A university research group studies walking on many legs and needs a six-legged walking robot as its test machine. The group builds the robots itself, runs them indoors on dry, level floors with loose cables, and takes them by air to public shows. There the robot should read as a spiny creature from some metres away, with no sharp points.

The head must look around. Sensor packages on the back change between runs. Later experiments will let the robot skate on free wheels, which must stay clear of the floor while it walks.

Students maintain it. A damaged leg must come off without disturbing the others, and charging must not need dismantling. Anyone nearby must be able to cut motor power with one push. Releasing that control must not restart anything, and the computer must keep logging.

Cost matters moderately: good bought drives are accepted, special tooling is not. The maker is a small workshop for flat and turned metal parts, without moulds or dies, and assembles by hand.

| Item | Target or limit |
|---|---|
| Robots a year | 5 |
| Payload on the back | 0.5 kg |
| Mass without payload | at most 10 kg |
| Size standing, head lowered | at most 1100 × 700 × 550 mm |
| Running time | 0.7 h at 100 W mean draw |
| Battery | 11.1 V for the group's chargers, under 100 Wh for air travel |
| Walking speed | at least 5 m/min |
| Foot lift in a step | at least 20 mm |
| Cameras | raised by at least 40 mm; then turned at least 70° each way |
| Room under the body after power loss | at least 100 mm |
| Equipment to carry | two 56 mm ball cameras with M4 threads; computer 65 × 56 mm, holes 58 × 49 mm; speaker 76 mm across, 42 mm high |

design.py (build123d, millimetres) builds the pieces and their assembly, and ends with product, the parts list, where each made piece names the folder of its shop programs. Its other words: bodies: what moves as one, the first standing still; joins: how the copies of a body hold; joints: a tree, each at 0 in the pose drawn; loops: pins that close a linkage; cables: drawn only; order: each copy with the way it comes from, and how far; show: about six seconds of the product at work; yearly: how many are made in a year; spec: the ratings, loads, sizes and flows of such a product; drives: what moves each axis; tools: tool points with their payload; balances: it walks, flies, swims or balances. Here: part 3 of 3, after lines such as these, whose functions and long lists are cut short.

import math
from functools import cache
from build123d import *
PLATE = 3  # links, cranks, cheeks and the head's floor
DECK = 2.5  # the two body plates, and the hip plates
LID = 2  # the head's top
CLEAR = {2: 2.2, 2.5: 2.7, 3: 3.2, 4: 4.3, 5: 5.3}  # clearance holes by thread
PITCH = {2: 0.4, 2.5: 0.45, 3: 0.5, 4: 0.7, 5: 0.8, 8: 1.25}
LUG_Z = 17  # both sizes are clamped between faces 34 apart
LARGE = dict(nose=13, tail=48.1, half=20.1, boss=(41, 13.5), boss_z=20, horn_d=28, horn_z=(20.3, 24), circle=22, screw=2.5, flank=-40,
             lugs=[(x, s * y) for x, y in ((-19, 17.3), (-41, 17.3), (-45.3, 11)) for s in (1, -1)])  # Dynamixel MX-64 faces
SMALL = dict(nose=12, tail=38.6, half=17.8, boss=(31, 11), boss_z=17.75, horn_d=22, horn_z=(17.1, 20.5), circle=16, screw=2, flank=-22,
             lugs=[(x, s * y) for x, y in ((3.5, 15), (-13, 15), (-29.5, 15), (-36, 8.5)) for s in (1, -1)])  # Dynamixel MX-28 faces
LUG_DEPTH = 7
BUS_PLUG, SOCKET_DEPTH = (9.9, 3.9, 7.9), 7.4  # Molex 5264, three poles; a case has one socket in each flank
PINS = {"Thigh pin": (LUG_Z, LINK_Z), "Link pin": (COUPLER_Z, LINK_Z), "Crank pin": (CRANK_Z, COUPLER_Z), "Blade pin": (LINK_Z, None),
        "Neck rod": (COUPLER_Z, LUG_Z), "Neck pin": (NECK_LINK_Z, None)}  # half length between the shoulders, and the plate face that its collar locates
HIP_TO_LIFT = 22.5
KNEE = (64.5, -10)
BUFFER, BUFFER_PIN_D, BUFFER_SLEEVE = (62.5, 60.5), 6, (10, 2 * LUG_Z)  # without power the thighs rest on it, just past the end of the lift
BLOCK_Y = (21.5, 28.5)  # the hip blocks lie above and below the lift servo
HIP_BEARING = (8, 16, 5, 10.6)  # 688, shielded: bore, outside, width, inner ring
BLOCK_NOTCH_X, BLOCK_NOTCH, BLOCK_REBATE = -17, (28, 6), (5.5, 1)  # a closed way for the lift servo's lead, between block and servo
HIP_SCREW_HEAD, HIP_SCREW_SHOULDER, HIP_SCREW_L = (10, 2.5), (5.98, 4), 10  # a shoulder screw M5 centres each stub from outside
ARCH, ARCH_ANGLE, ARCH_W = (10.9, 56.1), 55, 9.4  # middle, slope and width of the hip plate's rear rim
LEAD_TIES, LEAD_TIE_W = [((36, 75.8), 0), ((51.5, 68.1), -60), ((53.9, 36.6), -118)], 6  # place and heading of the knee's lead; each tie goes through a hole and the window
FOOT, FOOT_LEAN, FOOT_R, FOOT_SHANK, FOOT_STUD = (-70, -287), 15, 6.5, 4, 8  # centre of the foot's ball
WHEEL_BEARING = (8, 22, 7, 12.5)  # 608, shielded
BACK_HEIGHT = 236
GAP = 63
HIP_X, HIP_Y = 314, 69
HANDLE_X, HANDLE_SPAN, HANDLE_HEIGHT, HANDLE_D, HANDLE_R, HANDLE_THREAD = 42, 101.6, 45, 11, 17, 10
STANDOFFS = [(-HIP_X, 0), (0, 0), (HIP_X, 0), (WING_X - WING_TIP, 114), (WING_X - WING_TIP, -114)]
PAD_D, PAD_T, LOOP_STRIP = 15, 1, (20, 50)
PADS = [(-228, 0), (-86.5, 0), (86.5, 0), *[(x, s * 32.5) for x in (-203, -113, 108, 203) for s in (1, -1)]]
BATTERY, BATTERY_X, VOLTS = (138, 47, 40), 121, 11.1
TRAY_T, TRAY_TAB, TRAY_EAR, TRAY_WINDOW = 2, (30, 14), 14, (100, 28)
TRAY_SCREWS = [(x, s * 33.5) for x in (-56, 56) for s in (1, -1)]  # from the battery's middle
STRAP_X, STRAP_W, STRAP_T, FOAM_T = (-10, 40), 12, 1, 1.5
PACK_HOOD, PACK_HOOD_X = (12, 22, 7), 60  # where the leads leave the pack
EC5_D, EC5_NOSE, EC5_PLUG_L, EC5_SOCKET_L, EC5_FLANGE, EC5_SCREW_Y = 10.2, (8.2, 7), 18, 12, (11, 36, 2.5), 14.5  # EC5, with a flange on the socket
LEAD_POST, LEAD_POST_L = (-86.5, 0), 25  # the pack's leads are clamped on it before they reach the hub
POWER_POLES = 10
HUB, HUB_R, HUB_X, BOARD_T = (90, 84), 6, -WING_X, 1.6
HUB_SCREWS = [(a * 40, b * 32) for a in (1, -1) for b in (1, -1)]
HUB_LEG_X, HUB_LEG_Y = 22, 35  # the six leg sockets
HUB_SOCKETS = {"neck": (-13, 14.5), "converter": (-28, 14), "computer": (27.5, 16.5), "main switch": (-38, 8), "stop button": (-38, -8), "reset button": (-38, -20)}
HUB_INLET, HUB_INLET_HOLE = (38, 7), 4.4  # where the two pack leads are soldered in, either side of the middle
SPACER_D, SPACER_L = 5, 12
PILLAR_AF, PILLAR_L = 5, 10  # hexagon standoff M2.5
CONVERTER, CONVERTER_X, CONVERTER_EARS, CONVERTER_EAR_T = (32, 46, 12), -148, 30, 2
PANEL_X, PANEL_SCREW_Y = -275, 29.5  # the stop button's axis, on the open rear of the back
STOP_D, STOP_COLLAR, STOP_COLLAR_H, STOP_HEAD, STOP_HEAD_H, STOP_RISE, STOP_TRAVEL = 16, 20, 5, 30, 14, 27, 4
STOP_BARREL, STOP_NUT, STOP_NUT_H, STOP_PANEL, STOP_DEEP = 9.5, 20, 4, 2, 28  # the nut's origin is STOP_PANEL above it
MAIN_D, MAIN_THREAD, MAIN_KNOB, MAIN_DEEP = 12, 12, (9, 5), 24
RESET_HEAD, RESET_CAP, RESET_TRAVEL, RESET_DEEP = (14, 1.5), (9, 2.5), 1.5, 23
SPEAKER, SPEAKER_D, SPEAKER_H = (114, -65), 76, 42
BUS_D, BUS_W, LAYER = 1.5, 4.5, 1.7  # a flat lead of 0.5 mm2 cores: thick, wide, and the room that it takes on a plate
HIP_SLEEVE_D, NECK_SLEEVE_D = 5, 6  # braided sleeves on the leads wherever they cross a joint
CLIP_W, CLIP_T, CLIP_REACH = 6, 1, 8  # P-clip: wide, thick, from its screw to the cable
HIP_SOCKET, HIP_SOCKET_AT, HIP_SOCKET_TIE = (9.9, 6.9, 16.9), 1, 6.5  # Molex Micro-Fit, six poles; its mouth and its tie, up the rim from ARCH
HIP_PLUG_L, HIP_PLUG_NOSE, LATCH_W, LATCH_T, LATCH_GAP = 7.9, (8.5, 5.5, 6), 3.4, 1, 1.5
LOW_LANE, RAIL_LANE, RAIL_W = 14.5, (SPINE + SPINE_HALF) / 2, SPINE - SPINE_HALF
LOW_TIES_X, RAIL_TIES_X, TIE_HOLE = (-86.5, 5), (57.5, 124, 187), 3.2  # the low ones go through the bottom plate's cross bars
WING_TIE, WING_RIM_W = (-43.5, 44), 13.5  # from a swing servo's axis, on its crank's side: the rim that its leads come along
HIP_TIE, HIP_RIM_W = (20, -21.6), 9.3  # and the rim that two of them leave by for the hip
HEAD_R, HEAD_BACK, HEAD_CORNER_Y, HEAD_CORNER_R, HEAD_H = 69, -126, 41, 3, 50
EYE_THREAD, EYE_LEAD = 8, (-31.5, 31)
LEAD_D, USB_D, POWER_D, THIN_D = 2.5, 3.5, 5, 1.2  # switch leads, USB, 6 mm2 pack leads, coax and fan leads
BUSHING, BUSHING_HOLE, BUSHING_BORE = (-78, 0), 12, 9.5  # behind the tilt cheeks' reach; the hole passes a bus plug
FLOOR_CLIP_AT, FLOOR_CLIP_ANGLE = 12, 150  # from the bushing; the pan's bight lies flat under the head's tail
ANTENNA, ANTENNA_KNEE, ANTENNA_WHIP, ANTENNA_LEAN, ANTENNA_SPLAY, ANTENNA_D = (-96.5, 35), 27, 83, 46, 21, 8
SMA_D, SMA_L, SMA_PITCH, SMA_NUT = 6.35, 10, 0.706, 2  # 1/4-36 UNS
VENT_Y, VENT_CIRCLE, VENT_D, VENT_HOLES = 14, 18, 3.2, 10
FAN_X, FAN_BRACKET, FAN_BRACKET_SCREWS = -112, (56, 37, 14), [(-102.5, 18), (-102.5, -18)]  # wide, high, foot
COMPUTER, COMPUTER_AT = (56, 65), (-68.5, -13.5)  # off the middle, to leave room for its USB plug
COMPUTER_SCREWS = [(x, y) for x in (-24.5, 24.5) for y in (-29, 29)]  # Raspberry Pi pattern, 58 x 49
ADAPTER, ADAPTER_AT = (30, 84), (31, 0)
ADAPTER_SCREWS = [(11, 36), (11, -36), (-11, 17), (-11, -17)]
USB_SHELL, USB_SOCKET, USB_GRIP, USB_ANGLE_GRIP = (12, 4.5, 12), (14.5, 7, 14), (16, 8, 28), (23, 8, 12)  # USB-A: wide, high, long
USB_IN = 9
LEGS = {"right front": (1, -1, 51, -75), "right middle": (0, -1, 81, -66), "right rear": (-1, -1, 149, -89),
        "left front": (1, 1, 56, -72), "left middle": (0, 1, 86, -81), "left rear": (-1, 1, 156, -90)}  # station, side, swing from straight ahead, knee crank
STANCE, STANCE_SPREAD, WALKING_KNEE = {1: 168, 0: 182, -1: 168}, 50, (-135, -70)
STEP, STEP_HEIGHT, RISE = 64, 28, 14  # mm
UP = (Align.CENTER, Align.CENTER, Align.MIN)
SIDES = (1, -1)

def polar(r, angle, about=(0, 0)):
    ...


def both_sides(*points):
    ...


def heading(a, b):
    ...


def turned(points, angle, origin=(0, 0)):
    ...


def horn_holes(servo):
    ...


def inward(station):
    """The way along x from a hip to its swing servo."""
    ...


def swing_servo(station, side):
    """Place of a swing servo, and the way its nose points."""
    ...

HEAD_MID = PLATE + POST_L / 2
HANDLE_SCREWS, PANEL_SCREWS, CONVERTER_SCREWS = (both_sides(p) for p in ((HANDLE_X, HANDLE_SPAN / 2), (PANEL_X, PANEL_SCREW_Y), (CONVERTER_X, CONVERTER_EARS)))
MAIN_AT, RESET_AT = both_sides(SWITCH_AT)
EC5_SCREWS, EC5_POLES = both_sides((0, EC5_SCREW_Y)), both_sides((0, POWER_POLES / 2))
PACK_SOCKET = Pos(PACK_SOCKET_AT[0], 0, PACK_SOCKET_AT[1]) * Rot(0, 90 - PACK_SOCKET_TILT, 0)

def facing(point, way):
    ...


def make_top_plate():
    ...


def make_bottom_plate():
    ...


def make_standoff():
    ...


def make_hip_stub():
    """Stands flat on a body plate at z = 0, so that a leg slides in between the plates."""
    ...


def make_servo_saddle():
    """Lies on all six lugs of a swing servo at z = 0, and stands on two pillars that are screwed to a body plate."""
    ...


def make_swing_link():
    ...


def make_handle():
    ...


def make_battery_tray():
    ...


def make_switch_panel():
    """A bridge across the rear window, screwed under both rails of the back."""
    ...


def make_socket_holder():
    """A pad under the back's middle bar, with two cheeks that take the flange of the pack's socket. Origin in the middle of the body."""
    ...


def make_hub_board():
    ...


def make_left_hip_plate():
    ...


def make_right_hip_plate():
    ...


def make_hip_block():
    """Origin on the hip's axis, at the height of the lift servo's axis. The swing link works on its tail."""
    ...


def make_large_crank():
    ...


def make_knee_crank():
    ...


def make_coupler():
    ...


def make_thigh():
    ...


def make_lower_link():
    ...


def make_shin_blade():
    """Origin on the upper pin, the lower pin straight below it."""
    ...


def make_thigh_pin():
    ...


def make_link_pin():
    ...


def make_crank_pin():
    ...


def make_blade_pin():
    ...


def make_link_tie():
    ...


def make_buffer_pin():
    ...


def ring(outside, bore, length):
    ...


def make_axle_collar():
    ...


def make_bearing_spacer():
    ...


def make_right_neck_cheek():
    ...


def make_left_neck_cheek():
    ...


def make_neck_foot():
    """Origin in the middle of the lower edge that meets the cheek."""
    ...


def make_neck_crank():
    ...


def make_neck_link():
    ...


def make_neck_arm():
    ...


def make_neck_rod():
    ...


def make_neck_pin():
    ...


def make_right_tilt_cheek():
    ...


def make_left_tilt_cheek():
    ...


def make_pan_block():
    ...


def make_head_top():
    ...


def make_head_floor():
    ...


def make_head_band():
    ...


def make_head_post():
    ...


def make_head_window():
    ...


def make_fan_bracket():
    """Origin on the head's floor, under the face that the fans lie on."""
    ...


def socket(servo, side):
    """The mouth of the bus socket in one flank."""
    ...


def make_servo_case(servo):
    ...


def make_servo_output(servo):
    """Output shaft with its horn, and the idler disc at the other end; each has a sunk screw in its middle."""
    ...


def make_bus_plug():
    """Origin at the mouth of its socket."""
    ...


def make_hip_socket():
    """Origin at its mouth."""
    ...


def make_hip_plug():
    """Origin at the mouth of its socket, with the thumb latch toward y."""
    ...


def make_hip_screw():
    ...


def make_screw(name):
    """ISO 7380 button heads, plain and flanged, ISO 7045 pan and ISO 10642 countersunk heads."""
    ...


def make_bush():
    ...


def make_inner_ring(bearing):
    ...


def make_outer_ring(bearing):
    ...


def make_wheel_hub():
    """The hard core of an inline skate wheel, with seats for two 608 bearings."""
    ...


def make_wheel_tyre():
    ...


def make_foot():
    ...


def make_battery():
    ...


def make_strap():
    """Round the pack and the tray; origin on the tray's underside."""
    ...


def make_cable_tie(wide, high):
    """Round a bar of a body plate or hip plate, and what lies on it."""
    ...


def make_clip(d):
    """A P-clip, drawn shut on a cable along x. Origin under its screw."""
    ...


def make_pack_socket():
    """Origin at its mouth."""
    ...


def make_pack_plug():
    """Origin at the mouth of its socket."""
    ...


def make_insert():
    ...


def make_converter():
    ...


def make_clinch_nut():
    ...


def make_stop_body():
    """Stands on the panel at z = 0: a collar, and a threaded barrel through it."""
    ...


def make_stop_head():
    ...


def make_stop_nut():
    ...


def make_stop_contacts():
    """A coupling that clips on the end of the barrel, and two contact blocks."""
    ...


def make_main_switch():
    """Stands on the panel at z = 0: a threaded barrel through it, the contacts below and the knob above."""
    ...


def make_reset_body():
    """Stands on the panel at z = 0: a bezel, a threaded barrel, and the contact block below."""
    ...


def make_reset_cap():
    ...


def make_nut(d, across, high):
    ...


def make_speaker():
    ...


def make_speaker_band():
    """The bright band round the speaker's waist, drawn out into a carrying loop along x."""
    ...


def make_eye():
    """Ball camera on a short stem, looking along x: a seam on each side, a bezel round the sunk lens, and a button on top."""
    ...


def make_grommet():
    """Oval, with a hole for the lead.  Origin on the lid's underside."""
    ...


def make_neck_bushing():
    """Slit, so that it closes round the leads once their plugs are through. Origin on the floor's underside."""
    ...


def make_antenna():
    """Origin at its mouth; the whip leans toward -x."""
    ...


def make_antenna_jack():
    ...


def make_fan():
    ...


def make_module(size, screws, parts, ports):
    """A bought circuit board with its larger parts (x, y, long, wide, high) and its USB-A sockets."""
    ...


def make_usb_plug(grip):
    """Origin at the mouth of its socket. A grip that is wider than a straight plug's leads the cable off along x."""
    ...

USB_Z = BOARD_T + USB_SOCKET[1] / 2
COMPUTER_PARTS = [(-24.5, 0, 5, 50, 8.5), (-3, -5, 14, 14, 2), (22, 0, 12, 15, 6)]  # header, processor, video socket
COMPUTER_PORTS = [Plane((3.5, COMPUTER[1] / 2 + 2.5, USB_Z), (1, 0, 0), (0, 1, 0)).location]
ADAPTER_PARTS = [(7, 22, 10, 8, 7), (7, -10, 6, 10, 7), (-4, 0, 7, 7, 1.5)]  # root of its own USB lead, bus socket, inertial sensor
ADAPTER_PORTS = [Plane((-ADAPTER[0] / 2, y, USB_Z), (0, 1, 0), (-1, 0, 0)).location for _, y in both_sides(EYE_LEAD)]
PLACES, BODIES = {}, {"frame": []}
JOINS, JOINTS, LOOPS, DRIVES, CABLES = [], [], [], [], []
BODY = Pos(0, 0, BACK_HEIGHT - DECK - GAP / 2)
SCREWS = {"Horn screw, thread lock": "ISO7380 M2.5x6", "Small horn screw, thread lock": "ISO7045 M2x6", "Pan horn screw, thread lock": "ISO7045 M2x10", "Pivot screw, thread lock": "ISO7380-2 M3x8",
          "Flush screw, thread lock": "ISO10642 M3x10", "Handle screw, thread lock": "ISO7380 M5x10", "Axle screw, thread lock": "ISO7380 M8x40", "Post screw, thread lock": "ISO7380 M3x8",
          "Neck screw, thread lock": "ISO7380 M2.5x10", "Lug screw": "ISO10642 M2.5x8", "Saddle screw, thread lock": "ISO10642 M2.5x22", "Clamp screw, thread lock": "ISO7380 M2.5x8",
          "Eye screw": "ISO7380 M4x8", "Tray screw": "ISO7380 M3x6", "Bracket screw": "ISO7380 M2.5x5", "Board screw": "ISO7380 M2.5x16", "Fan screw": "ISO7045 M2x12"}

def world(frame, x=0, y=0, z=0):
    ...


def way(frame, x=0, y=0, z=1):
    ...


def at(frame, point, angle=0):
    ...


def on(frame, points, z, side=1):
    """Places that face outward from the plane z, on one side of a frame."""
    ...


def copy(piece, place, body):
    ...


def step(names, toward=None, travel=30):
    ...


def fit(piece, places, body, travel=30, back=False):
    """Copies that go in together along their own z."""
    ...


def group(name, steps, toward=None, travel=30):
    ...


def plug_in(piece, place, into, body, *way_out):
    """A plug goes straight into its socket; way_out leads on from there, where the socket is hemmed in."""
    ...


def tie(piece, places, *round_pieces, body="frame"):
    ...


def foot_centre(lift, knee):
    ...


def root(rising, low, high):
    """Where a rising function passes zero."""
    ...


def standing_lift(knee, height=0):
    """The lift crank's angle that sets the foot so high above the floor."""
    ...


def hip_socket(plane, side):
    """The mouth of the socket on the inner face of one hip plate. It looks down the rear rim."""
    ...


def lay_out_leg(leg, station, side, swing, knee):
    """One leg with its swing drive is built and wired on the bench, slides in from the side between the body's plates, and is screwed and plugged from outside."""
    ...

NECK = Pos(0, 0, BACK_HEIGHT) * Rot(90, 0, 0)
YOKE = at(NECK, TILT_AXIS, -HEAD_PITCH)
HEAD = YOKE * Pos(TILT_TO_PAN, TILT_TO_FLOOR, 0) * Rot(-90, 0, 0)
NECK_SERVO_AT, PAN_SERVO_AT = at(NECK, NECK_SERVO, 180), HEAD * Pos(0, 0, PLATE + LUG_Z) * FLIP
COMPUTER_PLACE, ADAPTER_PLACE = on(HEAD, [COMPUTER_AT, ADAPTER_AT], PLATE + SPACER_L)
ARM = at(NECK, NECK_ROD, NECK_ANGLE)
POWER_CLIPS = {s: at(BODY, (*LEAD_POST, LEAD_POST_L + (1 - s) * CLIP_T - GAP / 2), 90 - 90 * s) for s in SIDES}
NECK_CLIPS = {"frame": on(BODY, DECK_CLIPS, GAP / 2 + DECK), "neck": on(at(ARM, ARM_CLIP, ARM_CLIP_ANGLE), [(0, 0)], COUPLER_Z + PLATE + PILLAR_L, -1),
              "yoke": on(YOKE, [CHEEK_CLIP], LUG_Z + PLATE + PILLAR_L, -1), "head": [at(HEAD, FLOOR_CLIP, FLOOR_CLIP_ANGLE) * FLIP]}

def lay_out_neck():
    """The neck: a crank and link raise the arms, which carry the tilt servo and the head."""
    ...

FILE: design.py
def lay_out_robot():
    """The body is closed and wired first, with the far end of every loom still free. Then come the legs, neck and head; the battery goes in last, from below."""
    origin, floor, up = [(0, 0)], -GAP / 2, [0, 0, 1]
    tray, hub = at(BODY, (BATTERY_X, 0, floor - DECK - TRAY_T)), at(BODY, (HUB_X, 0, floor))
    nuts = fit("Tray nut", on(tray, TRAY_SCREWS, TRAY_T + DECK), "frame")
    board = [step([copy("Hub board", hub * Pos(0, 0, PILLAR_L), "frame")]), fit("Pillar", on(hub, HUB_SCREWS, 0), "frame", back=True),
             fit("Bracket screw", on(hub, HUB_SCREWS, PILLAR_L + BOARD_T), "frame")]
    speaker = on(BODY, [SPEAKER], floor)
    steps = [step([copy("Bottom plate", BODY * Pos(0, 0, floor - DECK), "frame")]), nuts, *group("hub", board, up), fit("Horn screw, thread lock", on(hub, HUB_SCREWS, DECK, -1), "frame"),
             step([copy("Speaker", speaker[0], "frame"), copy("Speaker band", speaker[0], "frame")], up),
             fit("Lead post", on(BODY, [LEAD_POST], floor), "frame"), fit("Clamp screw, thread lock", on(BODY, [LEAD_POST], DECK - floor, -1), "frame"),
             *[fit("Power clip", [clip], "frame") for clip in POWER_CLIPS.values()], fit("Clamp screw, thread lock", on(POWER_CLIPS[-1], origin, 2 * CLIP_T), "frame"),
             fit("Standoff", on(BODY, STANDOFFS, 0), "frame", 70), fit("Flush screw, thread lock", on(BODY, STANDOFFS, DECK - floor, -1), "frame")]
    pack = [step([copy("Battery tray", tray, "frame")]), fit("Foam pad", on(tray, origin, TRAY_T), "frame"), fit("Battery", on(tray, origin, TRAY_T + FOAM_T), "frame"),
            tie("Battery strap", [at(tray, (x, 0)) for x in STRAP_X], "Battery-1", "Battery tray-1")]
    JOINS.extend([nut, "Bottom plate-1", "press"] for nut in nuts["put"])
    JOINS.extend([["Speaker-1", "Bottom plate-1", "glue"], ["Foam pad-1", "Battery tray-1", "glue"]])  # self-adhesive
    panel, deck = BODY * Pos(PANEL_X, 0, GAP / 2), BODY * Pos(0, 0, GAP / 2)
    stop = [copy("Stop button", panel, "frame"), copy("Stop button head", panel, "stop head")]
    reset = [copy("Reset button", at(panel, RESET_AT), "frame"), copy("Reset button cap", at(panel, RESET_AT), "reset cap")]
    switches = [step([copy("Switch panel", panel * Pos(0, 0, -PLATE), "frame")]), fit("Main switch", [at(panel, MAIN_AT)], "frame"), step(reset, up),
                fit("Main switch nut", on(panel, [MAIN_AT, RESET_AT], PLATE, -1), "frame"),
                step(stop, up), fit("Stop button nut", [panel * Pos(0, 0, STOP_PANEL - PLATE)], "frame", back=True), fit("Stop button contacts", [panel], "frame", back=True)]
    JOINTS.append({"name": "stop button", "type": "slide", "on": "frame", "moves": "stop head", "at": world(panel, z=STOP_RISE), "axis": way(panel, z=-1), "range": [0, STOP_TRAVEL], "holds_by": stop})
    JOINTS.append({"name": "reset button", "type": "slide", "on": "frame", "moves": "reset cap", "at": world(panel, *RESET_AT), "axis": way(panel, z=-1), "range": [0, RESET_TRAVEL], "holds_by": reset})
    flange = BODY * PACK_SOCKET
    inserts = [fit("Insert", places, "frame") for places in (on(deck, EC5_SCREWS, 0), on(flange, EC5_SCREWS, -EC5_FLANGE[2]))]
    JOINS.extend([insert, "Socket holder-1", "press"] for pair in inserts for insert in pair["put"])
    converter = [step([copy("Converter", deck * Pos(CONVERTER_X, 0, -PILLAR_L - CONVERTER_EAR_T), "frame")]), fit("Pillar", on(deck, CONVERTER_SCREWS, -PILLAR_L), "frame"),
                 fit("Bracket screw", on(deck, CONVERTER_SCREWS, PILLAR_L + CONVERTER_EAR_T, -1), "frame")]
    lid = [step([copy("Top plate", deck, "frame")]), fit("Handle", on(deck, [(HANDLE_X, 0)], DECK), "frame"), fit("Handle screw, thread lock", on(deck, HANDLE_SCREWS, 0, -1), "frame"),
           *group("converter", converter, [0, 0, -1]), *group("switches", switches, [0, 0, -1], 40), *group("holder", [step([copy("Socket holder", BODY, "frame")]), *inserts], [0, 0, -1]),
           fit("Lug screw", on(deck, CONVERTER_SCREWS + PANEL_SCREWS + EC5_SCREWS, DECK), "frame"),
           fit("Loop pad", on(deck, PADS, DECK), "frame")]
    steps += [*group("back", lid, up, 200), fit("Flush screw, thread lock", on(deck, STANDOFFS, DECK), "frame"), fit("Loop strip", on(deck, origin, DECK), "frame"),
              step([copy("Pack socket", flange, "frame")], way(flange, 1, 0, 0), 90), fit("Horn screw, thread lock", on(flange, EC5_SCREWS, 0), "frame")]
    JOINS.extend([pad, "Top plate-1", "glue"] for pad in [*lid[-1]["put"], "Loop strip-1"])
    wings = [(at(deck, *swing_servo(station, side)), side * inward(station)) for station, side, _, _ in LEGS.values()]
    steps += [tie("Rail tie", on(BODY, both_sides(*[(x, LOW_LANE) for x in LOW_TIES_X]), floor - DECK), "Bottom plate-1"),
              tie("Rail tie", on(deck, both_sides(*[(x, RAIL_LANE) for x in RAIL_TIES_X]), -2 * LAYER), "Top plate-1"),
              tie("Wing tie", [at(wing, (WING_TIE[0], hand * WING_TIE[1], -LAYER), 90) for wing, hand in wings], "Top plate-1"),
              tie("Hip tie", [at(wing, (HIP_TIE[0], hand * HIP_TIE[1])) for wing, hand in wings], "Top plate-1")]
    frames = {}
    for leg, pose in LEGS.items():
        fitting, *frames[leg] = lay_out_leg(leg, *pose)
        steps += fitting
    return [*steps, *lay_out_neck(), *group("battery", pack, [0, 0, -1], 60), fit("Tray screw", on(tray, TRAY_SCREWS, 0, -1), "frame"),
            plug_in("Pack plug", flange, "Pack socket-1", "frame", [40, 0, 20], [0, 0, 100])], frames


ORDER, LEG_FRAMES = lay_out_robot()


# ================================================================ cables
# Three leads lie side by side, in lanes -1, 0 and 1.
BEND = 3.3  # diameters
ON_PLATE = GAP / 2 - LAYER / 2  # height of a lead that lies against a body plate
CLIMB_X = (-97, 12, 50)  # where the forward leads meet the bottom plate, leave it, and meet the back's rails
SHY = 4  # over the hub's front edge the lanes stand this much further out, clear of the pack's leads


def run(body, frame, d, *corners):
    """Points and directions of a cable that is tied along straight lines, with a bend at each corner."""
    corners = [Vector(world(frame, *p)) if isinstance(p, tuple) else p for p in corners]
    ways = [(b - a).normalized() for a, b in zip(corners, corners[1:])]
    points = [(corners[0], ways[0])]
    for corner, u, v in zip(corners[1:], ways, ways[1:]):
        back = BEND * d * math.tan(math.radians(u.get_angle(v)) / 2)
        points += [(corner - u * back, u), (corner + v * back, v)]
    points.append((corners[-1], ways[-1]))
    points = [p for p, before in zip(points, [None, *points]) if not before or (p[0] - before[0]).length > 0.5]
    return [[body, [round(v, 2) for v in p], [round(v, 3) for v in u]] for p, u in points]


def out_of(place, length):
    """The mouth of a socket, and a corner straight in front of it."""
    return [place.position, (place * Pos(0, 0, length)).position]


def into(place, length):
    return out_of(place, length)[::-1]


def passing(body, frame, point, direction):
    """A point in a free span."""
    return [[body, world(frame, *point), way(frame, *Vector(*direction).normalized())]]


def clipped(clip, d):
    """Where a cable enters and leaves a P-clip."""
    return [(clip * Pos(-s * CLIP_W / 2, CLIP_REACH, CLIP_T + d / 2)).position for s in SIDES]


def cable(d, *runs, finish="black rubber"):
    CABLES.append({"d": d, "finish": finish, "through": [point for points in runs for point in points]})


def on_hub(x, y):
    return BODY * Pos(HUB_X + x, y, PILLAR_L + BOARD_T - GAP / 2)


def bus_plug(frame, size, side):
    """Where the lead leaves the plug in one of a servo's sockets."""
    return frame * socket(size, side) * Pos(0, 0, BUS_PLUG[2] - SOCKET_DEPTH)


def spine_way(side, lane, layer):
    """Forward between the middle legs' swing links, and up under a rail. Layer 1 lies on layer 0."""
    y, shift = side * lane * BUS_W, layer * LAYER
    land, leave, rail = CLIMB_X
    return [(land + shift, side * LOW_LANE + y, shift - ON_PLATE), (leave - shift / 2, side * LOW_LANE + y, shift - ON_PLATE), (rail - shift / 2, side * RAIL_LANE + y, ON_PLATE - LAYER + shift)]


def wire_leg(leg, station, side):
    """A lead to each servo along the wing's inner rim. Those of lift and knee cross over the swing servo, and arch in one sleeve over the hip's axis to their plug."""
    servo_at, plane = LEG_FRAMES[leg]
    hand, hip, rim_top = side * inward(station), f"{leg} hip", GAP / 2 + DECK + LAYER / 2

    def wing(x, y, z=ON_PLATE):
        return (servo_at * Pos(x, hand * y, z)).position

    def from_hub(lane):
        x, start = WING_TIE[0] + lane * BUS_W, HUB_X + station * HUB_LEG_X + (-1 if station else 1) * lane * BUS_W
        rise = out_of(on_hub(start - HUB_X, side * HUB_LEG_Y), 28)
        if station < 1:
            return [*rise, wing(x, WING_TIE[1] + 8)]
        y = side * (RAIL_LANE - lane * BUS_W)
        return [*rise, (CLIMB_X[0] - 13, side * (LOW_LANE + SHY - lane * BUS_W), 4), *spine_way(side, -lane, 1), (136 + 2 * lane, y, ON_PLATE), wing(x, WING_TIE[1])]

    cable(BUS_D, run("frame", BODY, BUS_D, *from_hub(-1), wing(WING_TIE[0] - BUS_W, 37), *into(bus_plug(servo_at, LARGE, hand), 10)))
    inlet, sleeve_z = hip_socket(plane, -hand), GAP / 2 + DECK + HIP_SLEEVE_D / 2
    sleeve = [*run("frame", BODY, HIP_SLEEVE_D, wing(HIP_TIE[0] - 8, HIP_TIE[1], sleeve_z), wing(HIP_TIE[0] + 3, HIP_TIE[1], sleeve_z)),
              *passing("frame", BODY, (station * HIP_X + inward(station) * 26, side * (HIP_Y - 12), 39), (-inward(station), -0.1 * side, 0.1)),
              *passing(hip, plane, (-14, 42, -hand * 10), (1, 0, -hand * 0.4)), *passing(hip, inlet, (0, 0, HIP_PLUG_L), (0, 0, -1))]
    cable(HIP_SLEEVE_D, sleeve, finish="black fabric")
    for lane in (0, 1):
        x, y = -32 + lane * BUS_W, HIP_TIE[1] + (lane - 0.5) * BUS_W
        across = [wing(WING_TIE[0] + lane * BUS_W, 39 - 2 * lane), wing(x, 27 - 2 * lane), wing(x, 3), wing(x, -9, rim_top), wing(x, y, rim_top), wing(0, y, rim_top)]
        cable(BUS_D, run("frame", BODY, BUS_D, *from_hub(lane), *across), sleeve)

    # On the hip both leads lie on the plates' inner faces: the knee's over the arch and down the front rim, the lift's down the other rear rim and under the block.
    knee_end, lift_end = (inlet * facing((0, -s * BUS_D, -HIP_SOCKET[2]), (0, 0, -1)) for s in SIDES)
    face = hand * (LUG_Z - LAYER / 2)
    peak, shoulder, front = ([(*polar(s, angle, p), -face) for s in (-4, 4)] for p, angle in LEAD_TIES)
    cable(BUS_D, run(hip, plane, BUS_D, *out_of(knee_end, 6), *peak, *shoulder, (58, 46, -face), *front, (43.5, 29, -face), (43.5, 23, -hand * 14), (41.2, 20.5, -hand * 2), *into(bus_plug(at(plane, KNEE, -90), SMALL, -1), 5)))
    notch, floor, rebate = BLOCK_NOTCH_X - HIP_TO_LIFT, BLOCK_Y[0] - 0.2, hand * (LUG_Z - BLOCK_REBATE[0] / 2)
    down = [(*polar(s, ARCH_ANGLE, ARCH), z) for s, z in ((HIP_SOCKET_AT + HIP_SOCKET[2] + 5, -hand * 4), (4, face), (-20, face))]
    cable(BUS_D, run(hip, plane, BUS_D, *out_of(lift_end, 5), *down, (0, floor, rebate), (notch, floor, rebate), (notch, 25.6, hand * 6.6), *into(bus_plug(plane, LARGE, 1), 5)))

def wire_body():
    """The pack's own leads lie loose along its top, so that its plug can be drawn and lifted out. Those from the socket are clamped before they reach the hub."""
    pack_top = FOAM_T + BATTERY[2] - GAP / 2 - DECK + PACK_HOOD[2] / 2
    for s, colour in zip(SIDES, ("black", "red")):
        y, clip = s * POWER_POLES / 2, clipped(POWER_CLIPS[s], POWER_D)[::-s]
        back, front = (BODY * PACK_SOCKET * facing((0, y, z), (0, 0, z)) for z in (-EC5_SOCKET_L, EC5_PLUG_L))
        cable(POWER_D, run("frame", BODY, POWER_D, *out_of(front, 18), (75, y, pack_top), (BATTERY_X + PACK_HOOD_X - PACK_HOOD[0] / 2, y, pack_top)), finish=f"{colour} rubber")
        inlet = on_hub(HUB_INLET[0], s * HUB_INLET[1])
        cable(POWER_D, run("frame", BODY, POWER_D, *out_of(back, 3), (0, s * 8.6, 21), clip[0] + Vector(35, 0, 0), clip[1], *into(inlet, clip[1].Z - inlet.position.Z)), finish=f"{colour} rubber")
    for name, (x, y), deep in (("main switch", MAIN_AT, MAIN_DEEP), ("stop button", (0, 0), STOP_DEEP), ("reset button", RESET_AT, RESET_DEEP)):
        lane = HUB_SOCKETS[name][1]
        end = BODY * facing((PANEL_X + x, y or lane / 3, GAP / 2 - deep), (0, 0, -1))
        cable(LEAD_D, run("frame", BODY, LEAD_D, *out_of(on_hub(*HUB_SOCKETS[name]), 27), (-212, lane, 7), (-228, (lane + y) / 2, -8), *into(end, 14)))
    cable(LEAD_D, run("frame", BODY, LEAD_D, *out_of(on_hub(*HUB_SOCKETS["converter"]), GAP - CONVERTER[2] / 2 - PILLAR_L - BOARD_T), converter_lead(-1, HUB_SOCKETS["converter"][1]).position))
    speaker = at(BODY, SPEAKER, 150) * facing((SPEAKER_D / 2 - 2, 0, 14 - GAP / 2), (1, 0, 0))
    cable(BUS_D, run("frame", BODY, BUS_D, *five_volt_way(1), (68, -RAIL_LANE - BUS_W, ON_PLATE - LAYER), *into(speaker, 14)))


def converter_lead(way, y):
    return BODY * facing((CONVERTER_X + way * CONVERTER[0] / 2, y, GAP / 2 - CONVERTER[2] / 2), (way, 0, 0))


def five_volt_way(lane):
    y = -LOW_LANE - SHY / 2 - lane * BUS_W
    return [*out_of(converter_lead(1, y), 6), (-122, y, 0), (-112, y - SHY / 2, -8), *spine_way(-1, lane, 0)]


def wire_head():
    """Three bus leads come along the left rail, the 5 V lead and the stop circuit's along the right. All but the neck servo's go on to the head in one sleeve.
    It is clipped to back, arm, tilt cheek and head, so that each of its three bights (75, 110 and 165 long) crosses one joint."""
    under_rail, board, (first, second) = ON_PLATE - LAYER, PLATE + SPACER_L + BOARD_T, (clipped(clip, NECK_SLEEVE_D) for clip in NECK_CLIPS["frame"])
    arm, cheek, floor = (clipped(*NECK_CLIPS[body], NECK_SLEEVE_D) for body in ("neck", "yoke", "head"))
    up_the_neck = [*run("frame", BODY, NECK_SLEEVE_D, first[0] - Vector(5, 0, 0), second[1]), *passing("frame", NECK, (312, 5, -40), polar(1, 22)),
                   *run("neck", ARM, NECK_SLEEVE_D, *arm), *passing("neck", ARM, (82, -16, -51), polar(1, 15)), *run("yoke", YOKE, NECK_SLEEVE_D, *cheek[::-1])]
    sleeve = [*up_the_neck, *passing("yoke", HEAD, (-119, 50, -37), (-1, 0.15, 0)), *passing("head", HEAD, (-128, 21, -4), (1, -0.3, 0)), *run("head", HEAD, NECK_SLEEVE_D, *floor[::-1])]
    into_head = [(*polar(FLOOR_CLIP_AT - CLIP_W, FLOOR_CLIP_ANGLE, BUSHING), -4), (*BUSHING, -4), (*BUSHING, 10)]
    cable(NECK_SLEEVE_D, sleeve, finish="black fabric")

    def from_hub(lane):
        x, y = HUB_SOCKETS["neck"]
        return [*out_of(on_hub(x - lane * BUS_W, y), 24 + lane * LAYER), (HUB_X + x + 14, y + lane * BUS_W, 4), (-120, y + SHY + lane * BUS_W, 4), *spine_way(1, lane, 0)]

    def to_sleeve(side, lane):
        x, y = RAIL_TIES_X[-1] + 12 + lane * BUS_W, side * (RAIL_LANE + lane * BUS_W)
        return [(x, y, under_rail), (x, 16 + 2 * side, under_rail), (x, 16 + 2 * side, 40 - side), (x, RAIL_LANE + CLIP_REACH, 39 - side), first[0] - Vector(8, 0, 0)]

    turn = RAIL_TIES_X[-1] + 17
    cable(BUS_D, run("frame", BODY, BUS_D, *from_hub(1), (turn, RAIL_LANE + BUS_W, under_rail), (turn + 2, 0, under_rail), *into(bus_plug(NECK_SERVO_AT, SMALL, 1), 7.5)))
    cable(BUS_D, run("frame", BODY, BUS_D, *from_hub(0), *to_sleeve(1, 0)), up_the_neck,
          run("yoke", YOKE, BUS_D, (-45, -10, -28), (-43, -24, -6), (-34, -24, 0), *into(bus_plug(YOKE, SMALL, -1), 5.7)))
    cable(BUS_D, run("frame", BODY, BUS_D, *from_hub(-1), *to_sleeve(1, -1)), sleeve,
          run("head", HEAD, BUS_D, *into_head, (-56, 25, 9), (SMALL["flank"], 25, 9), *into(bus_plug(PAN_SERVO_AT, SMALL, -1), 6.5)))
    header, (x, y) = COMPUTER_AT[0] + COMPUTER_PARTS[0][0], HUB_SOCKETS["computer"]
    signal_way = [*out_of(on_hub(x, y), 15), (HUB_X + x, BUS_W - LOW_LANE - SHY, -5), (-112, BUS_W - LOW_LANE - SHY, -8), *spine_way(-1, -1, 0)]
    for lane, from_body, y in ((0, five_volt_way(0), -3), (-1, signal_way, 3)):
        cable(BUS_D, run("frame", BODY, BUS_D, *from_body, *to_sleeve(-1, lane)), sleeve,
              run("head", HEAD, BUS_D, *into_head, (header - 10.5, y, 10), (header - 10.5, y, 34), (header, y, 34), (header, y, board + 8.5)))
    uplink, bus = (turned([part[:2]], 0, ADAPTER_AT)[0] for part in ADAPTER_PARTS[:2])
    cable(BUS_D, run("head", HEAD, BUS_D, *out_of(bus_plug(PAN_SERVO_AT, SMALL, 1), 5.5), (SMALL["flank"], -23.8, 41), (*bus, 41), (*bus, board + 7)))
    off_plug = COMPUTER_PLACE * COMPUTER_PORTS[0] * facing((USB_ANGLE_GRIP[0] - USB_GRIP[0] / 2, 0, USB_SHELL[2] - USB_IN + USB_ANGLE_GRIP[2] / 2), (1, 0, 0))
    cable(USB_D, run("head", HEAD, USB_D, *out_of(off_plug, 8), (-36, 47, 22), (16, 47, 40), (*uplink, 40), (*uplink, board + 7)))
    for s, port in zip(SIDES, ADAPTER_PORTS):
        x, y = EYE_LEAD[0], s * EYE_LEAD[1]
        grip = ADAPTER_PLACE * port * Pos(0, 0, USB_SHELL[2] - USB_IN + USB_GRIP[2])
        cable(USB_D, run("head", HEAD, USB_D, (x, y, HEAD_H + 8), (x, y, PLATE + SPACER_L + USB_Z), grip.position))
        cable(THIN_D, run("head", HEAD, THIN_D, (ANTENNA[0], s * ANTENNA[1], HEAD_H - LID - 7), (ANTENNA[0], s * ANTENNA[1], 34), (-82, s * 8, 32), (-82, s * 8, board)))
        cable(THIN_D, run("head", HEAD, THIN_D, (FAN_X, s * VENT_Y, HEAD_MID), (FAN_X + 6, s * VENT_Y, HEAD_MID), (header - 6, s * 9, 33), (header, s * 9, 33), (header, s * 9, board + 8.5)))


for leg, (station, side, _, _) in LEGS.items():
    wire_leg(leg, station, side)
wire_body()
wire_head()


def copies(piece, shape):
    return [place * shape for place in PLACES[piece]]


def screws(piece):
    return copies(piece, make_screw(SCREWS[piece]))


if __name__ == "__main__":
    assembly = Compound(children=[
        *copies("Bottom plate", make_bottom_plate()),  # Bottom plate
        *copies("Top plate", make_top_plate()),  # Top plate
        *copies("Standoff", make_standoff()),  # Standoff
        *copies("Hip stub", make_hip_stub()),  # Hip stub
        *copies("Servo saddle", make_servo_saddle()),  # Servo saddle
        *copies("Swing link", make_swing_link()),  # Swing link
        *copies("Handle", make_handle()),  # Handle
        *copies("Battery tray", make_battery_tray()),  # Battery tray
        *copies("Switch panel", make_switch_panel()),  # Switch panel
        *copies("Socket holder", make_socket_holder()),  # Socket holder
        *copies("Hub board", make_hub_board()),  # Hub board
        *copies("Left hip plate", make_left_hip_plate()),  # Left hip plate
        *copies("Right hip plate", make_right_hip_plate()),  # Right hip plate
        *copies("Hip block", make_hip_block()),  # Hip block
        *copies("Large crank", make_large_crank()),  # Large crank
        *copies("Knee crank", make_knee_crank()),  # Knee crank
        *copies("Coupler", make_coupler()),  # Coupler
        *copies("Thigh", make_thigh()),  # Thigh
        *copies("Lower link", make_lower_link()),  # Lower link
        *copies("Shin blade", make_shin_blade()),  # Shin blade
        *copies("Thigh pin", make_thigh_pin()),  # Thigh pin
        *copies("Link pin", make_link_pin()),  # Link pin
        *copies("Crank pin", make_crank_pin()),  # Crank pin
        *copies("Blade pin", make_blade_pin()),  # Blade pin
        *copies("Link tie", make_link_tie()),  # Link tie
        *copies("Buffer pin", make_buffer_pin()),  # Buffer pin
        *copies("Axle collar", make_axle_collar()),  # Axle collar
        *copies("Bearing spacer", make_bearing_spacer()),  # Bearing spacer
        *copies("Right neck cheek", make_right_neck_cheek()),  # Right neck cheek
        *copies("Left neck cheek", make_left_neck_cheek()),  # Left neck cheek
        *copies("Neck foot", make_neck_foot()),  # Neck foot
        *copies("Neck crank", make_neck_crank()),  # Neck crank
        *copies("Neck link", make_neck_link()),  # Neck link
        *copies("Neck arm", make_neck_arm()),  # Neck arm
        *copies("Neck rod", make_neck_rod()),  # Neck rod
        *copies("Neck pin", make_neck_pin()),  # Neck pin
        *copies("Right tilt cheek", make_right_tilt_cheek()),  # Right tilt cheek
        *copies("Left tilt cheek", make_left_tilt_cheek()),  # Left tilt cheek
        *copies("Pan block", make_pan_block()),  # Pan block
        *copies("Head floor", make_head_floor()),  # Head floor
        *copies("Head top", make_head_top()),  # Head top
        *copies("Head band", make_head_band()),  # Head band
        *copies("Head post", make_head_post()),  # Head post
        *copies("Head window", make_head_window()),  # Head window
        *copies("Fan bracket", make_fan_bracket()),  # Fan bracket
        *copies("Large servo", make_servo_case(LARGE)),  # Large servo
        *copies("Large servo output", make_servo_output(LARGE)),  # Large servo output
        *copies("Small servo", make_servo_case(SMALL)),  # Small servo
        *copies("Small servo output", make_servo_output(SMALL)),  # Small servo output
        *copies("Bus plug", make_bus_plug()),  # Bus plug
        *copies("Hip socket", make_hip_socket()),  # Hip socket
        *copies("Hip plug", make_hip_plug()),  # Hip plug
        *copies("Buffer sleeve", ring(BUFFER_SLEEVE[0], BUFFER_PIN_D, BUFFER_SLEEVE[1])),  # Buffer sleeve
        *copies("Bush", make_bush()),  # Bush
        *copies("Hip bearing outer ring", make_outer_ring(HIP_BEARING)),  # Hip bearing outer ring
        *copies("Hip bearing inner ring", make_inner_ring(HIP_BEARING)),  # Hip bearing inner ring
        *copies("Wheel bearing outer ring", make_outer_ring(WHEEL_BEARING)),  # Wheel bearing outer ring
        *copies("Wheel bearing inner ring", make_inner_ring(WHEEL_BEARING)),  # Wheel bearing inner ring
        *copies("Skate wheel hub", make_wheel_hub()),  # Skate wheel hub
        *copies("Skate wheel tyre", make_wheel_tyre()),  # Skate wheel tyre
        *copies("Foot", make_foot()),  # Foot
        *copies("Battery", make_battery()),  # Battery
        *copies("Foam pad", Box(*BATTERY[:2], FOAM_T, align=UP)),  # Foam pad
        *copies("Battery strap", make_strap()),  # Battery strap
        *copies("Pack plug", make_pack_plug()),  # Pack plug
        *copies("Pack socket", make_pack_socket()),  # Pack socket
        *copies("Insert", make_insert()),  # Insert
        *copies("Rail tie", make_cable_tie(RAIL_W, 2 * LAYER)),  # Rail tie
        *copies("Wing tie", make_cable_tie(WING_RIM_W, LAYER)),  # Wing tie
        *copies("Hip tie", make_cable_tie(HIP_RIM_W, HIP_SLEEVE_D)),  # Hip tie
        *copies("Socket tie", make_cable_tie(*HIP_SOCKET[:2])),  # Socket tie
        *copies("Arch tie", make_cable_tie(ARCH_W, LAYER)),  # Arch tie
        *copies("Lead tie", make_cable_tie(LEAD_TIE_W, LAYER)),  # Lead tie
        *copies("Power clip", make_clip(POWER_D)),  # Power clip
        *copies("Neck clip", make_clip(NECK_SLEEVE_D)),  # Neck clip
        *copies("Lead post", make_nut(2.5, PILLAR_AF, LEAD_POST_L)),  # Lead post
        *copies("Tray nut", make_clinch_nut()),  # Tray nut
        *copies("Pillar", make_nut(2.5, PILLAR_AF, PILLAR_L)),  # Pillar
        *copies("Converter", make_converter()),  # Converter
        *copies("Stop button", make_stop_body()),  # Stop button
        *copies("Stop button head", make_stop_head()),  # Stop button head
        *copies("Stop button nut", make_stop_nut()),  # Stop button nut
        *copies("Stop button contacts", make_stop_contacts()),  # Stop button contacts
        *copies("Main switch", make_main_switch()),  # Main switch
        *copies("Main switch nut", make_nut(MAIN_D, 14, 2.5)),  # Main switch nut
        *copies("Reset button", make_reset_body()),  # Reset button
        *copies("Reset button cap", make_reset_cap()),  # Reset button cap
        *copies("Speaker", make_speaker()),  # Speaker
        *copies("Speaker band", make_speaker_band()),  # Speaker band
        *copies("Loop pad", Cylinder(PAD_D / 2, PAD_T, align=UP)),  # Loop pad
        *copies("Loop strip", Box(*LOOP_STRIP, PAD_T, align=UP)),  # Loop strip
        *copies("Board spacer", ring(SPACER_D, CLEAR[2.5], SPACER_L)),  # Board spacer
        *copies("Computer", make_module(COMPUTER, COMPUTER_SCREWS, COMPUTER_PARTS, COMPUTER_PORTS)),  # Computer
        *copies("Bus adapter", make_module(ADAPTER, ADAPTER_SCREWS, ADAPTER_PARTS, ADAPTER_PORTS)),  # Bus adapter
        *copies("USB plug", make_usb_plug(USB_GRIP)),  # USB plug
        *copies("Angled USB plug", make_usb_plug(USB_ANGLE_GRIP)),  # Angled USB plug
        *copies("Fan", make_fan()),  # Fan
        *copies("Eye camera", make_eye()),  # Eye camera
        *copies("Grommet", make_grommet()),  # Grommet
        *copies("Neck bushing", make_neck_bushing()),  # Neck bushing
        *copies("Antenna", make_antenna()),  # Antenna
        *copies("Antenna jack", make_antenna_jack()),  # Antenna jack
        *copies("Antenna nut", make_nut(SMA_D, 8, SMA_NUT)),  # Antenna nut
        *screws("Horn screw, thread lock"),  # Horn screw, thread lock
        *screws("Small horn screw, thread lock"),  # Small horn screw, thread lock
        *screws("Pan horn screw, thread lock"),  # Pan horn screw, thread lock
        *screws("Lug screw"),  # Lug screw
        *screws("Saddle screw, thread lock"),  # Saddle screw, thread lock
        *screws("Pivot screw, thread lock"),  # Pivot screw, thread lock
        *screws("Flush screw, thread lock"),  # Flush screw, thread lock
        *copies("Hip screw, thread lock", make_hip_screw()),  # Hip screw, thread lock
        *screws("Handle screw, thread lock"),  # Handle screw, thread lock
        *screws("Clamp screw, thread lock"),  # Clamp screw, thread lock
        *screws("Axle screw, thread lock"),  # Axle screw, thread lock
        *screws("Post screw, thread lock"),  # Post screw, thread lock
        *screws("Neck screw, thread lock"),  # Neck screw, thread lock
        *screws("Eye screw"),  # Eye screw
        *screws("Tray screw"),  # Tray screw
        *screws("Bracket screw"),  # Bracket screw
        *screws("Board screw"),  # Board screw
        *screws("Fan screw"),  # Fan screw
    ])


def thread(d, start, end, male=False, pitch=None):
    return {"male": male, "d": d, "pitch": pitch or PITCH[d], "from": list(start), "to": list(end)}


def servo_pieces(size, servo, name, grams):
    inner, outer = servo["horn_z"]
    return {f"{size} servo": {"bought": name, "material": "PA6-GF30", "finish": "black plastic", "grams": grams[0],
                              "threads": [thread(2.5, (x, y, s * LUG_Z), (x, y, s * (LUG_Z - LUG_DEPTH))) for x, y in servo["lugs"] for s in SIDES]},
            f"{size} servo output": {"bought": name, "material": "aluminium 6061-T6", "finish": "aluminium", "grams": grams[1],
                                     "threads": [thread(servo["screw"], (x, y, s * outer), (x, y, s * inner)) for x, y in horn_holes(servo) for s in SIDES]}}


def made(names, material, finish):
    return {name: {"folder": name.lower().replace(" ", "_"), "material": material, "finish": finish} for name in names}


def bought(name, material, finish, grams, **more):
    return {"bought": name, "material": material, "finish": finish, "grams": grams, **more}


def set_foot(leg, ahead, height):
    """Swing, lift and knee that hold a foot on its straight track, or, without ahead, where it stands as drawn."""
    station, side, swing, knee = LEGS[leg]
    angles = (0, 0, 0)
    if ahead is not None:
        foot = polar(STANCE[station], 90 - station * STANCE_SPREAD, (ahead, 0))
        bend = root(lambda k: foot_centre(standing_lift(k, height), k)[0] + HIP_TO_LIFT - math.hypot(*foot), *WALKING_KNEE)
        angles = (side * (heading((0, 0), foot) - swing), standing_lift(bend, height) - standing_lift(knee), bend - knee)
    return {f"{leg} {joint}": round(angle, 1) for joint, angle in zip(("swing", "lift", "knee"), angles)}


def set_feet(legs, ahead, height):
    return {joint: angle for leg in legs for joint, angle in set_foot(leg, ahead, height).items()}


def draw_in(pair, head):
    """Two opposite feet step to their tracks while the other four stand."""
    return [{"move": set_feet(pair, 0, STEP_HEIGHT / 2), "seconds": 0.3}, {"move": set_feet(pair, 0, 0) | head, "seconds": 0.3}]


def stride(tripod, to, head):
    """One step: a tripod's feet rise and come down ahead, while the other three push back along the floor."""
    others = [leg for leg in LEGS if leg not in tripod]
    return [{"move": set_feet(tripod, 0, STEP_HEIGHT - RISE) | set_feet(others, 0, -RISE), "seconds": 0.3},
            {"move": set_feet(tripod, to, -RISE) | set_feet(others, -to, -RISE) | head, "seconds": 0.3}]


BLUE = "#262c5e anodised"
SKATE_WHEEL = "inline skate wheel 64 x 24, 82A, for 608 bearings"
STOP_BUTTON = "emergency stop button 16 mm, 30 mm head, twist release, 1 NO + 1 NC"
RESET_BUTTON = "panel push button 12 mm, momentary, flush, 2 A"
ROUND_SPEAKER = "round Bluetooth speaker 76 x 42, 5 V 2 W, self-adhesive base"
TRIPODS = [[leg for leg, (station, side, _, _) in LEGS.items() if side * (1 if station else -1) == s] for s in SIDES]
PAIRS = [[leg for leg, (station, side, _, _) in LEGS.items() if side * station == s] for s in (0, 1, -1)]
product = {
    "name": "Six-legged walking robot with linkage legs",
    "yearly": 5,
    "pieces": {
        **made(["Top plate", "Bottom plate", "Swing link", "Switch panel", "Left hip plate", "Right hip plate", "Hip block", "Large crank", "Knee crank", "Coupler", "Thigh",
                "Lower link", "Shin blade", "Right neck cheek", "Left neck cheek", "Neck foot", "Neck crank", "Neck link", "Neck arm", "Right tilt cheek", "Left tilt cheek",
                "Pan block", "Head floor", "Head top"], "aluminium 6061-T6", BLUE),
        **made(["Servo saddle"], "aluminium 6061-T6", "black anodised"),
        **made(["Standoff", "Head post", "Link tie", "Axle collar", "Bearing spacer"], "aluminium 6061-T6", "aluminium"),
        **made(PINS, "aluminium 7075-T6", "aluminium"),  # hard anodised, undyed
        **made(["Buffer pin"], "aluminium 7075-T6", "aluminium"),
        **made(["Hip stub"], "stainless steel 303", "stainless steel"),
        **made(["Handle"], "aluminium 6063-T6", "aluminium"),
        **made(["Battery tray", "Fan bracket", "Head band"], "aluminium 5052-H32", "aluminium"),
        **made(["Head window"], "acrylic", "clear"),
        **made(["Socket holder"], "PA12", "black plastic"),
        **made(["Hub board"], "FR4", "green plastic"),
        **servo_pieces("Large", LARGE, "bus servo Dynamixel MX-64 with horn and idler, 12 V, 6 N m, 200:1, 12-bit absolute encoder", (116, 16)),
        **servo_pieces("Small", SMALL, "bus servo Dynamixel MX-28 with horn and idler, 12 V, 2.5 N m, 193:1, 12-bit absolute encoder", (66, 9)),
        "Bus plug": bought("keyed crimp plug Molex 5264, 3 poles at 2.5 mm", "PA6", "white plastic", 0.3),
        "Hip socket": bought("keyed wire-to-wire socket Molex Micro-Fit 43020, 6 poles, 5 A", "PA6", "black plastic", 1.4),
        "Hip plug": bought("keyed latching plug Molex Micro-Fit 43025, 6 poles, 5 A", "PA6", "black plastic", 1),
        "Buffer sleeve": bought("rubber tube 10 x 6, 34 long, 70 Shore A", "rubber EPDM", "black rubber", 2),
        "Bush": bought("flanged plain bush 6 x 8 x 4, flange 12, plastic", "filled pa6 with solid lubricant", "dark grey plastic", 0.22),
        "Hip bearing outer ring": {"bought": "BEARING 688", "grams": 2.5},
        "Hip bearing inner ring": {"bought": "BEARING 688", "grams": 1.1},
        "Wheel bearing outer ring": {"bought": "BEARING 608", "grams": 8.5},
        "Wheel bearing inner ring": {"bought": "BEARING 608", "grams": 3.5},
        "Skate wheel hub": bought(SKATE_WHEEL, "PA6-GF30", "#3a3a3c plastic", 15),
        "Skate wheel tyre": bought(SKATE_WHEEL, "TPU", "#3a3a3c plastic", 43),
        "Foot": bought("round-nosed rubber bumper 13 x 10.5 with M4 stud", "rubber NR", "black rubber", 2.5, threads=[thread(4, (0, 0, 0), (0, 0, -FOOT_STUD), True)]),
        "Battery": bought("hard-case lithium polymer battery 3S, 11.1 V 8 Ah, with 60 A protection and balancing board and thermistor", "ABS", "black plastic", 530),
        "Foam pad": bought("self-adhesive foam pad 138 x 47 x 1.5", "foam", "black rubber", 1.5),
        "Battery strap": bought("hook-and-loop battery strap 12 x 250", "fabric", "black fabric", 2),
        "Pack plug": bought("keyed plug EC5, 120 A, with shrouded contacts", "PA6", "blue plastic", 6),
        "Pack socket": bought("keyed socket EC5, 120 A, with panel flange", "PA6", "blue plastic", 6),
        "Insert": {"bought": "INSERT M2.5x4"},
        **{name: bought("cable tie 2.5 x 100, nylon, 80 N", "PA6", "black plastic", 0.2, flexible=True) for name in ("Rail tie", "Wing tie", "Hip tie", "Socket tie", "Arch tie", "Lead tie")},
        **{name: bought(f"nylon P-clip {d} mm, 6 wide, M2.5, black", "PA6", "black plastic", 0.3) for name, d in (("Power clip", POWER_D), ("Neck clip", NECK_SLEEVE_D))},
        "Lead post": bought("hexagon standoff M2.5 x 25, female-female, 5 across flats, brass", "brass", "brass", 3.8, threads=[thread(2.5, (0, 0, 0), (0, 0, LEAD_POST_L))]),
        "Tray nut": {"bought": "CLINCH M3"},
        "Pillar": bought("hexagon standoff M2.5 x 10, female-female, 5 across flats, brass", "brass", "brass", 1.52, threads=[thread(2.5, (0, 0, 0), (0, 0, PILLAR_L))]),
        "Converter": bought("DC-DC converter 12 V to 5 V 5 A, potted", "aluminium 6061-T6", "white plastic", 38),
        "Stop button": bought(STOP_BUTTON, "PA6", "black plastic", 5, threads=[thread(STOP_D, (0, 0, -STOP_BARREL), (0, 0, -0.5), True, 1)]),
        "Stop button head": bought(STOP_BUTTON, "PA6", "red plastic", 6),
        "Stop button nut": bought(STOP_BUTTON, "PA6", "grey plastic", 1.5, threads=[thread(STOP_D, (0, 0, 0.1 - STOP_PANEL - STOP_NUT_H), (0, 0, -STOP_PANEL), pitch=1)]),
        "Stop button contacts": bought(STOP_BUTTON, "PA6", "grey plastic", 5),
        "Main switch": bought("latching push switch 12 mm, on-off, 24 V 5 A", "PA6", "black plastic", 9, threads=[thread(MAIN_D, (0, 0, 0), (0, 0, -MAIN_THREAD), True, 0.75)]),
        "Main switch nut": bought("panel nut M12 x 0.75", "brass", "nickel", 1.3, threads=[thread(MAIN_D, (0, 0, 0), (0, 0, 2.5), pitch=0.75)]),
        "Reset button": bought(RESET_BUTTON, "stainless steel 304", "stainless steel", 5, threads=[thread(MAIN_D, (0, 0, 0), (0, 0, -MAIN_THREAD), True, 0.75)]),
        "Reset button cap": bought(RESET_BUTTON, "stainless steel 304", "stainless steel", 0.8),
        "Speaker": bought(ROUND_SPEAKER, "ABS", "#4a4a50 plastic", 125),
        "Speaker band": bought(ROUND_SPEAKER, "ABS", "#b8bac0 plastic", 5),
        "Loop pad": bought("self-adhesive hook-and-loop dot 15", "fabric", "grey fabric", 0.1),
        "Loop strip": bought("self-adhesive hook-and-loop tape 20 x 50", "fabric", "grey fabric", 0.5),
        "Board spacer": bought("round spacer M2.5 x 12, plain, outside 5, nylon", "PA6", "white plastic", 0.2),
        "Computer": bought("single-board computer 65 x 56 with Wi-Fi and one USB socket, 5 V 6 W", "FR4", "green plastic", 29),
        "Bus adapter": bought("USB servo bus adapter with USB hub and inertial sensor, 5 V 0.5 W", "FR4", "green plastic", 22),
        "USB plug": bought("USB plug, USB-A, moulded on its cable, 2 A", "PVC", "black plastic", 5),
        "Angled USB plug": bought("USB plug, USB-A, angled, moulded on its cable, 2 A", "PVC", "black plastic", 4),
        "Fan": bought("axial fan 25 x 25 x 10, 5 V 0.6 W, 4 m3/h", "PBT-GF30", "black plastic", 8),
        "Eye camera": bought("USB ball camera 56 mm, 5 V 1 W", "ABS", "#1c1c20 plastic", 50, threads=[thread(4, (0, 0, 0), (0, 0, EYE_THREAD))]),
        "Grommet": bought("slit oval rubber grommet for an 18 x 9 mm hole in 2 mm sheet", "rubber EPDM", "black rubber", 0.8),
        "Neck bushing": bought("slit nylon snap bushing for a 12 mm hole in a 3 mm panel, bore 9.5", "PA6", "black plastic", 0.5),
        "Antenna": bought("hinged Wi-Fi antenna 2.4 GHz, RP-SMA", "TPE", "black plastic", 9, threads=[thread(SMA_D, (0, 0, 0), (0, 0, 6), pitch=SMA_PITCH)]),
        "Antenna jack": bought("RP-SMA bulkhead jack with pigtail", "brass", "gold", 3, threads=[thread(SMA_D, (0, 0, 0), (0, 0, SMA_L), True, SMA_PITCH)]),
        "Antenna nut": bought("SMA nut 1/4-36", "brass", "gold", 0.4, threads=[thread(SMA_D, (0, 0, 0), (0, 0, SMA_NUT), pitch=SMA_PITCH)]),
        **{name: {"bought": size, "finish": "stainless steel"} for name, size in SCREWS.items()},
        "Pivot screw, thread lock": bought("flanged button head screw M3 x 8, A2, to ISO 7380 part 2", "stainless steel 304", "stainless steel", 0.7, threads=[thread(3, (0, 0, 0), (0, 0, -8), True)]),
        "Hip screw, thread lock": bought("low-head shoulder screw 6 x 4, M5, A2", "stainless steel 304", "stainless steel", 3,
                                         threads=[thread(5, (0, 0, -HIP_SCREW_SHOULDER[1]), (0, 0, -HIP_SCREW_L), True)]),
        "Axle screw, thread lock": {"bought": SCREWS["Axle screw, thread lock"], "material": "aluminium 7075-T6", "finish": "aluminium", "grams": 6.8},
    },
    "bodies": BODIES,
    "joins": JOINS,
    "joints": JOINTS,
    "loops": LOOPS,
    "drives": DRIVES,
    "balances": True,
    "tools": [{"on": "Top plate-1", "at": [*PADS[1], BACK_HEIGHT], "payload_kg": 0.5}],
    # Battery rail: 3S pack, 11.1 V, 9 A mean, by 6 mm2 leads, the EC5 plug and its fixed socket under the handle to the hub and its 60 A fuse.
    #   Pulling that plug isolates everything, and the pack is charged in place through it.
    # Servo rail: 11.1 V, 58.5 A with all 21 servos at stall, through the hub's power relay and, in series with it, two MOSFETs that close in 3 ms.
    #   Main switch and stop button (NC) feed the coils of that relay and of a hold relay. Only the reset button pulls them in, so releasing the stop starts nothing.
    #   The MOSFETs need the hold relay and the computer's enable; the stop button's NO contact shorts their gates. Relay or MOSFETs alone cut the rail.
    #   A four-core lead carries enable, ground, and the voltages behind the relay and behind the MOSFETs: the computer sees a stop, and either switch stuck shut.
    #   Every servo has its own 5 A fuse on the hub and its own three-core lead, so its plug carries no current but its own: 3.9 A (MX-64) or 1.3 A (MX-28) at stall.
    #   The three leads of a leg, and of the neck, share a keyed ten-pole Micro-Fit plug at the hub. Lift and knee part at a six-pole one on the hip.
    #   Each servo holds its own H-bridge, encoder and thermal cut-out; none has a brake. The bus adapter feeds the data core at the pan servo's second socket.
    # Logic rail: 11.1 V, 2 A, by a 5 A fuse and the main switch to the converter; the stop button leaves it on.
    # 5 V rail: 5 A from the converter, one lead to the speaker and one up the neck to the computer.
    #   The computer feeds both fans from its header, both antennas by coax, and by USB the bus adapter, whose hub takes both eye cameras.
    "cables": CABLES,
    "order": ORDER,
    "show": [*[move for k, pair in enumerate(PAIRS, 1) for move in draw_in(pair, {"neck lift": -27 * k, "head tilt": 18 * k})],
             {"move": set_feet(LEGS, 0, -RISE), "seconds": 0.4},
             *[move for k, pan in enumerate((25, 50, 0, -50, -25)) for move in stride(TRIPODS[k % 2], STEP / 2, {"head pan": pan})],
             *stride(TRIPODS[1], 0, {"head pan": 0}), {"move": set_feet(LEGS, 0, 0), "seconds": 0.4}],
    "spec": {"grams": 8000, "volts": VOLTS, "watts": 100, "run_hours": 0.7},
}
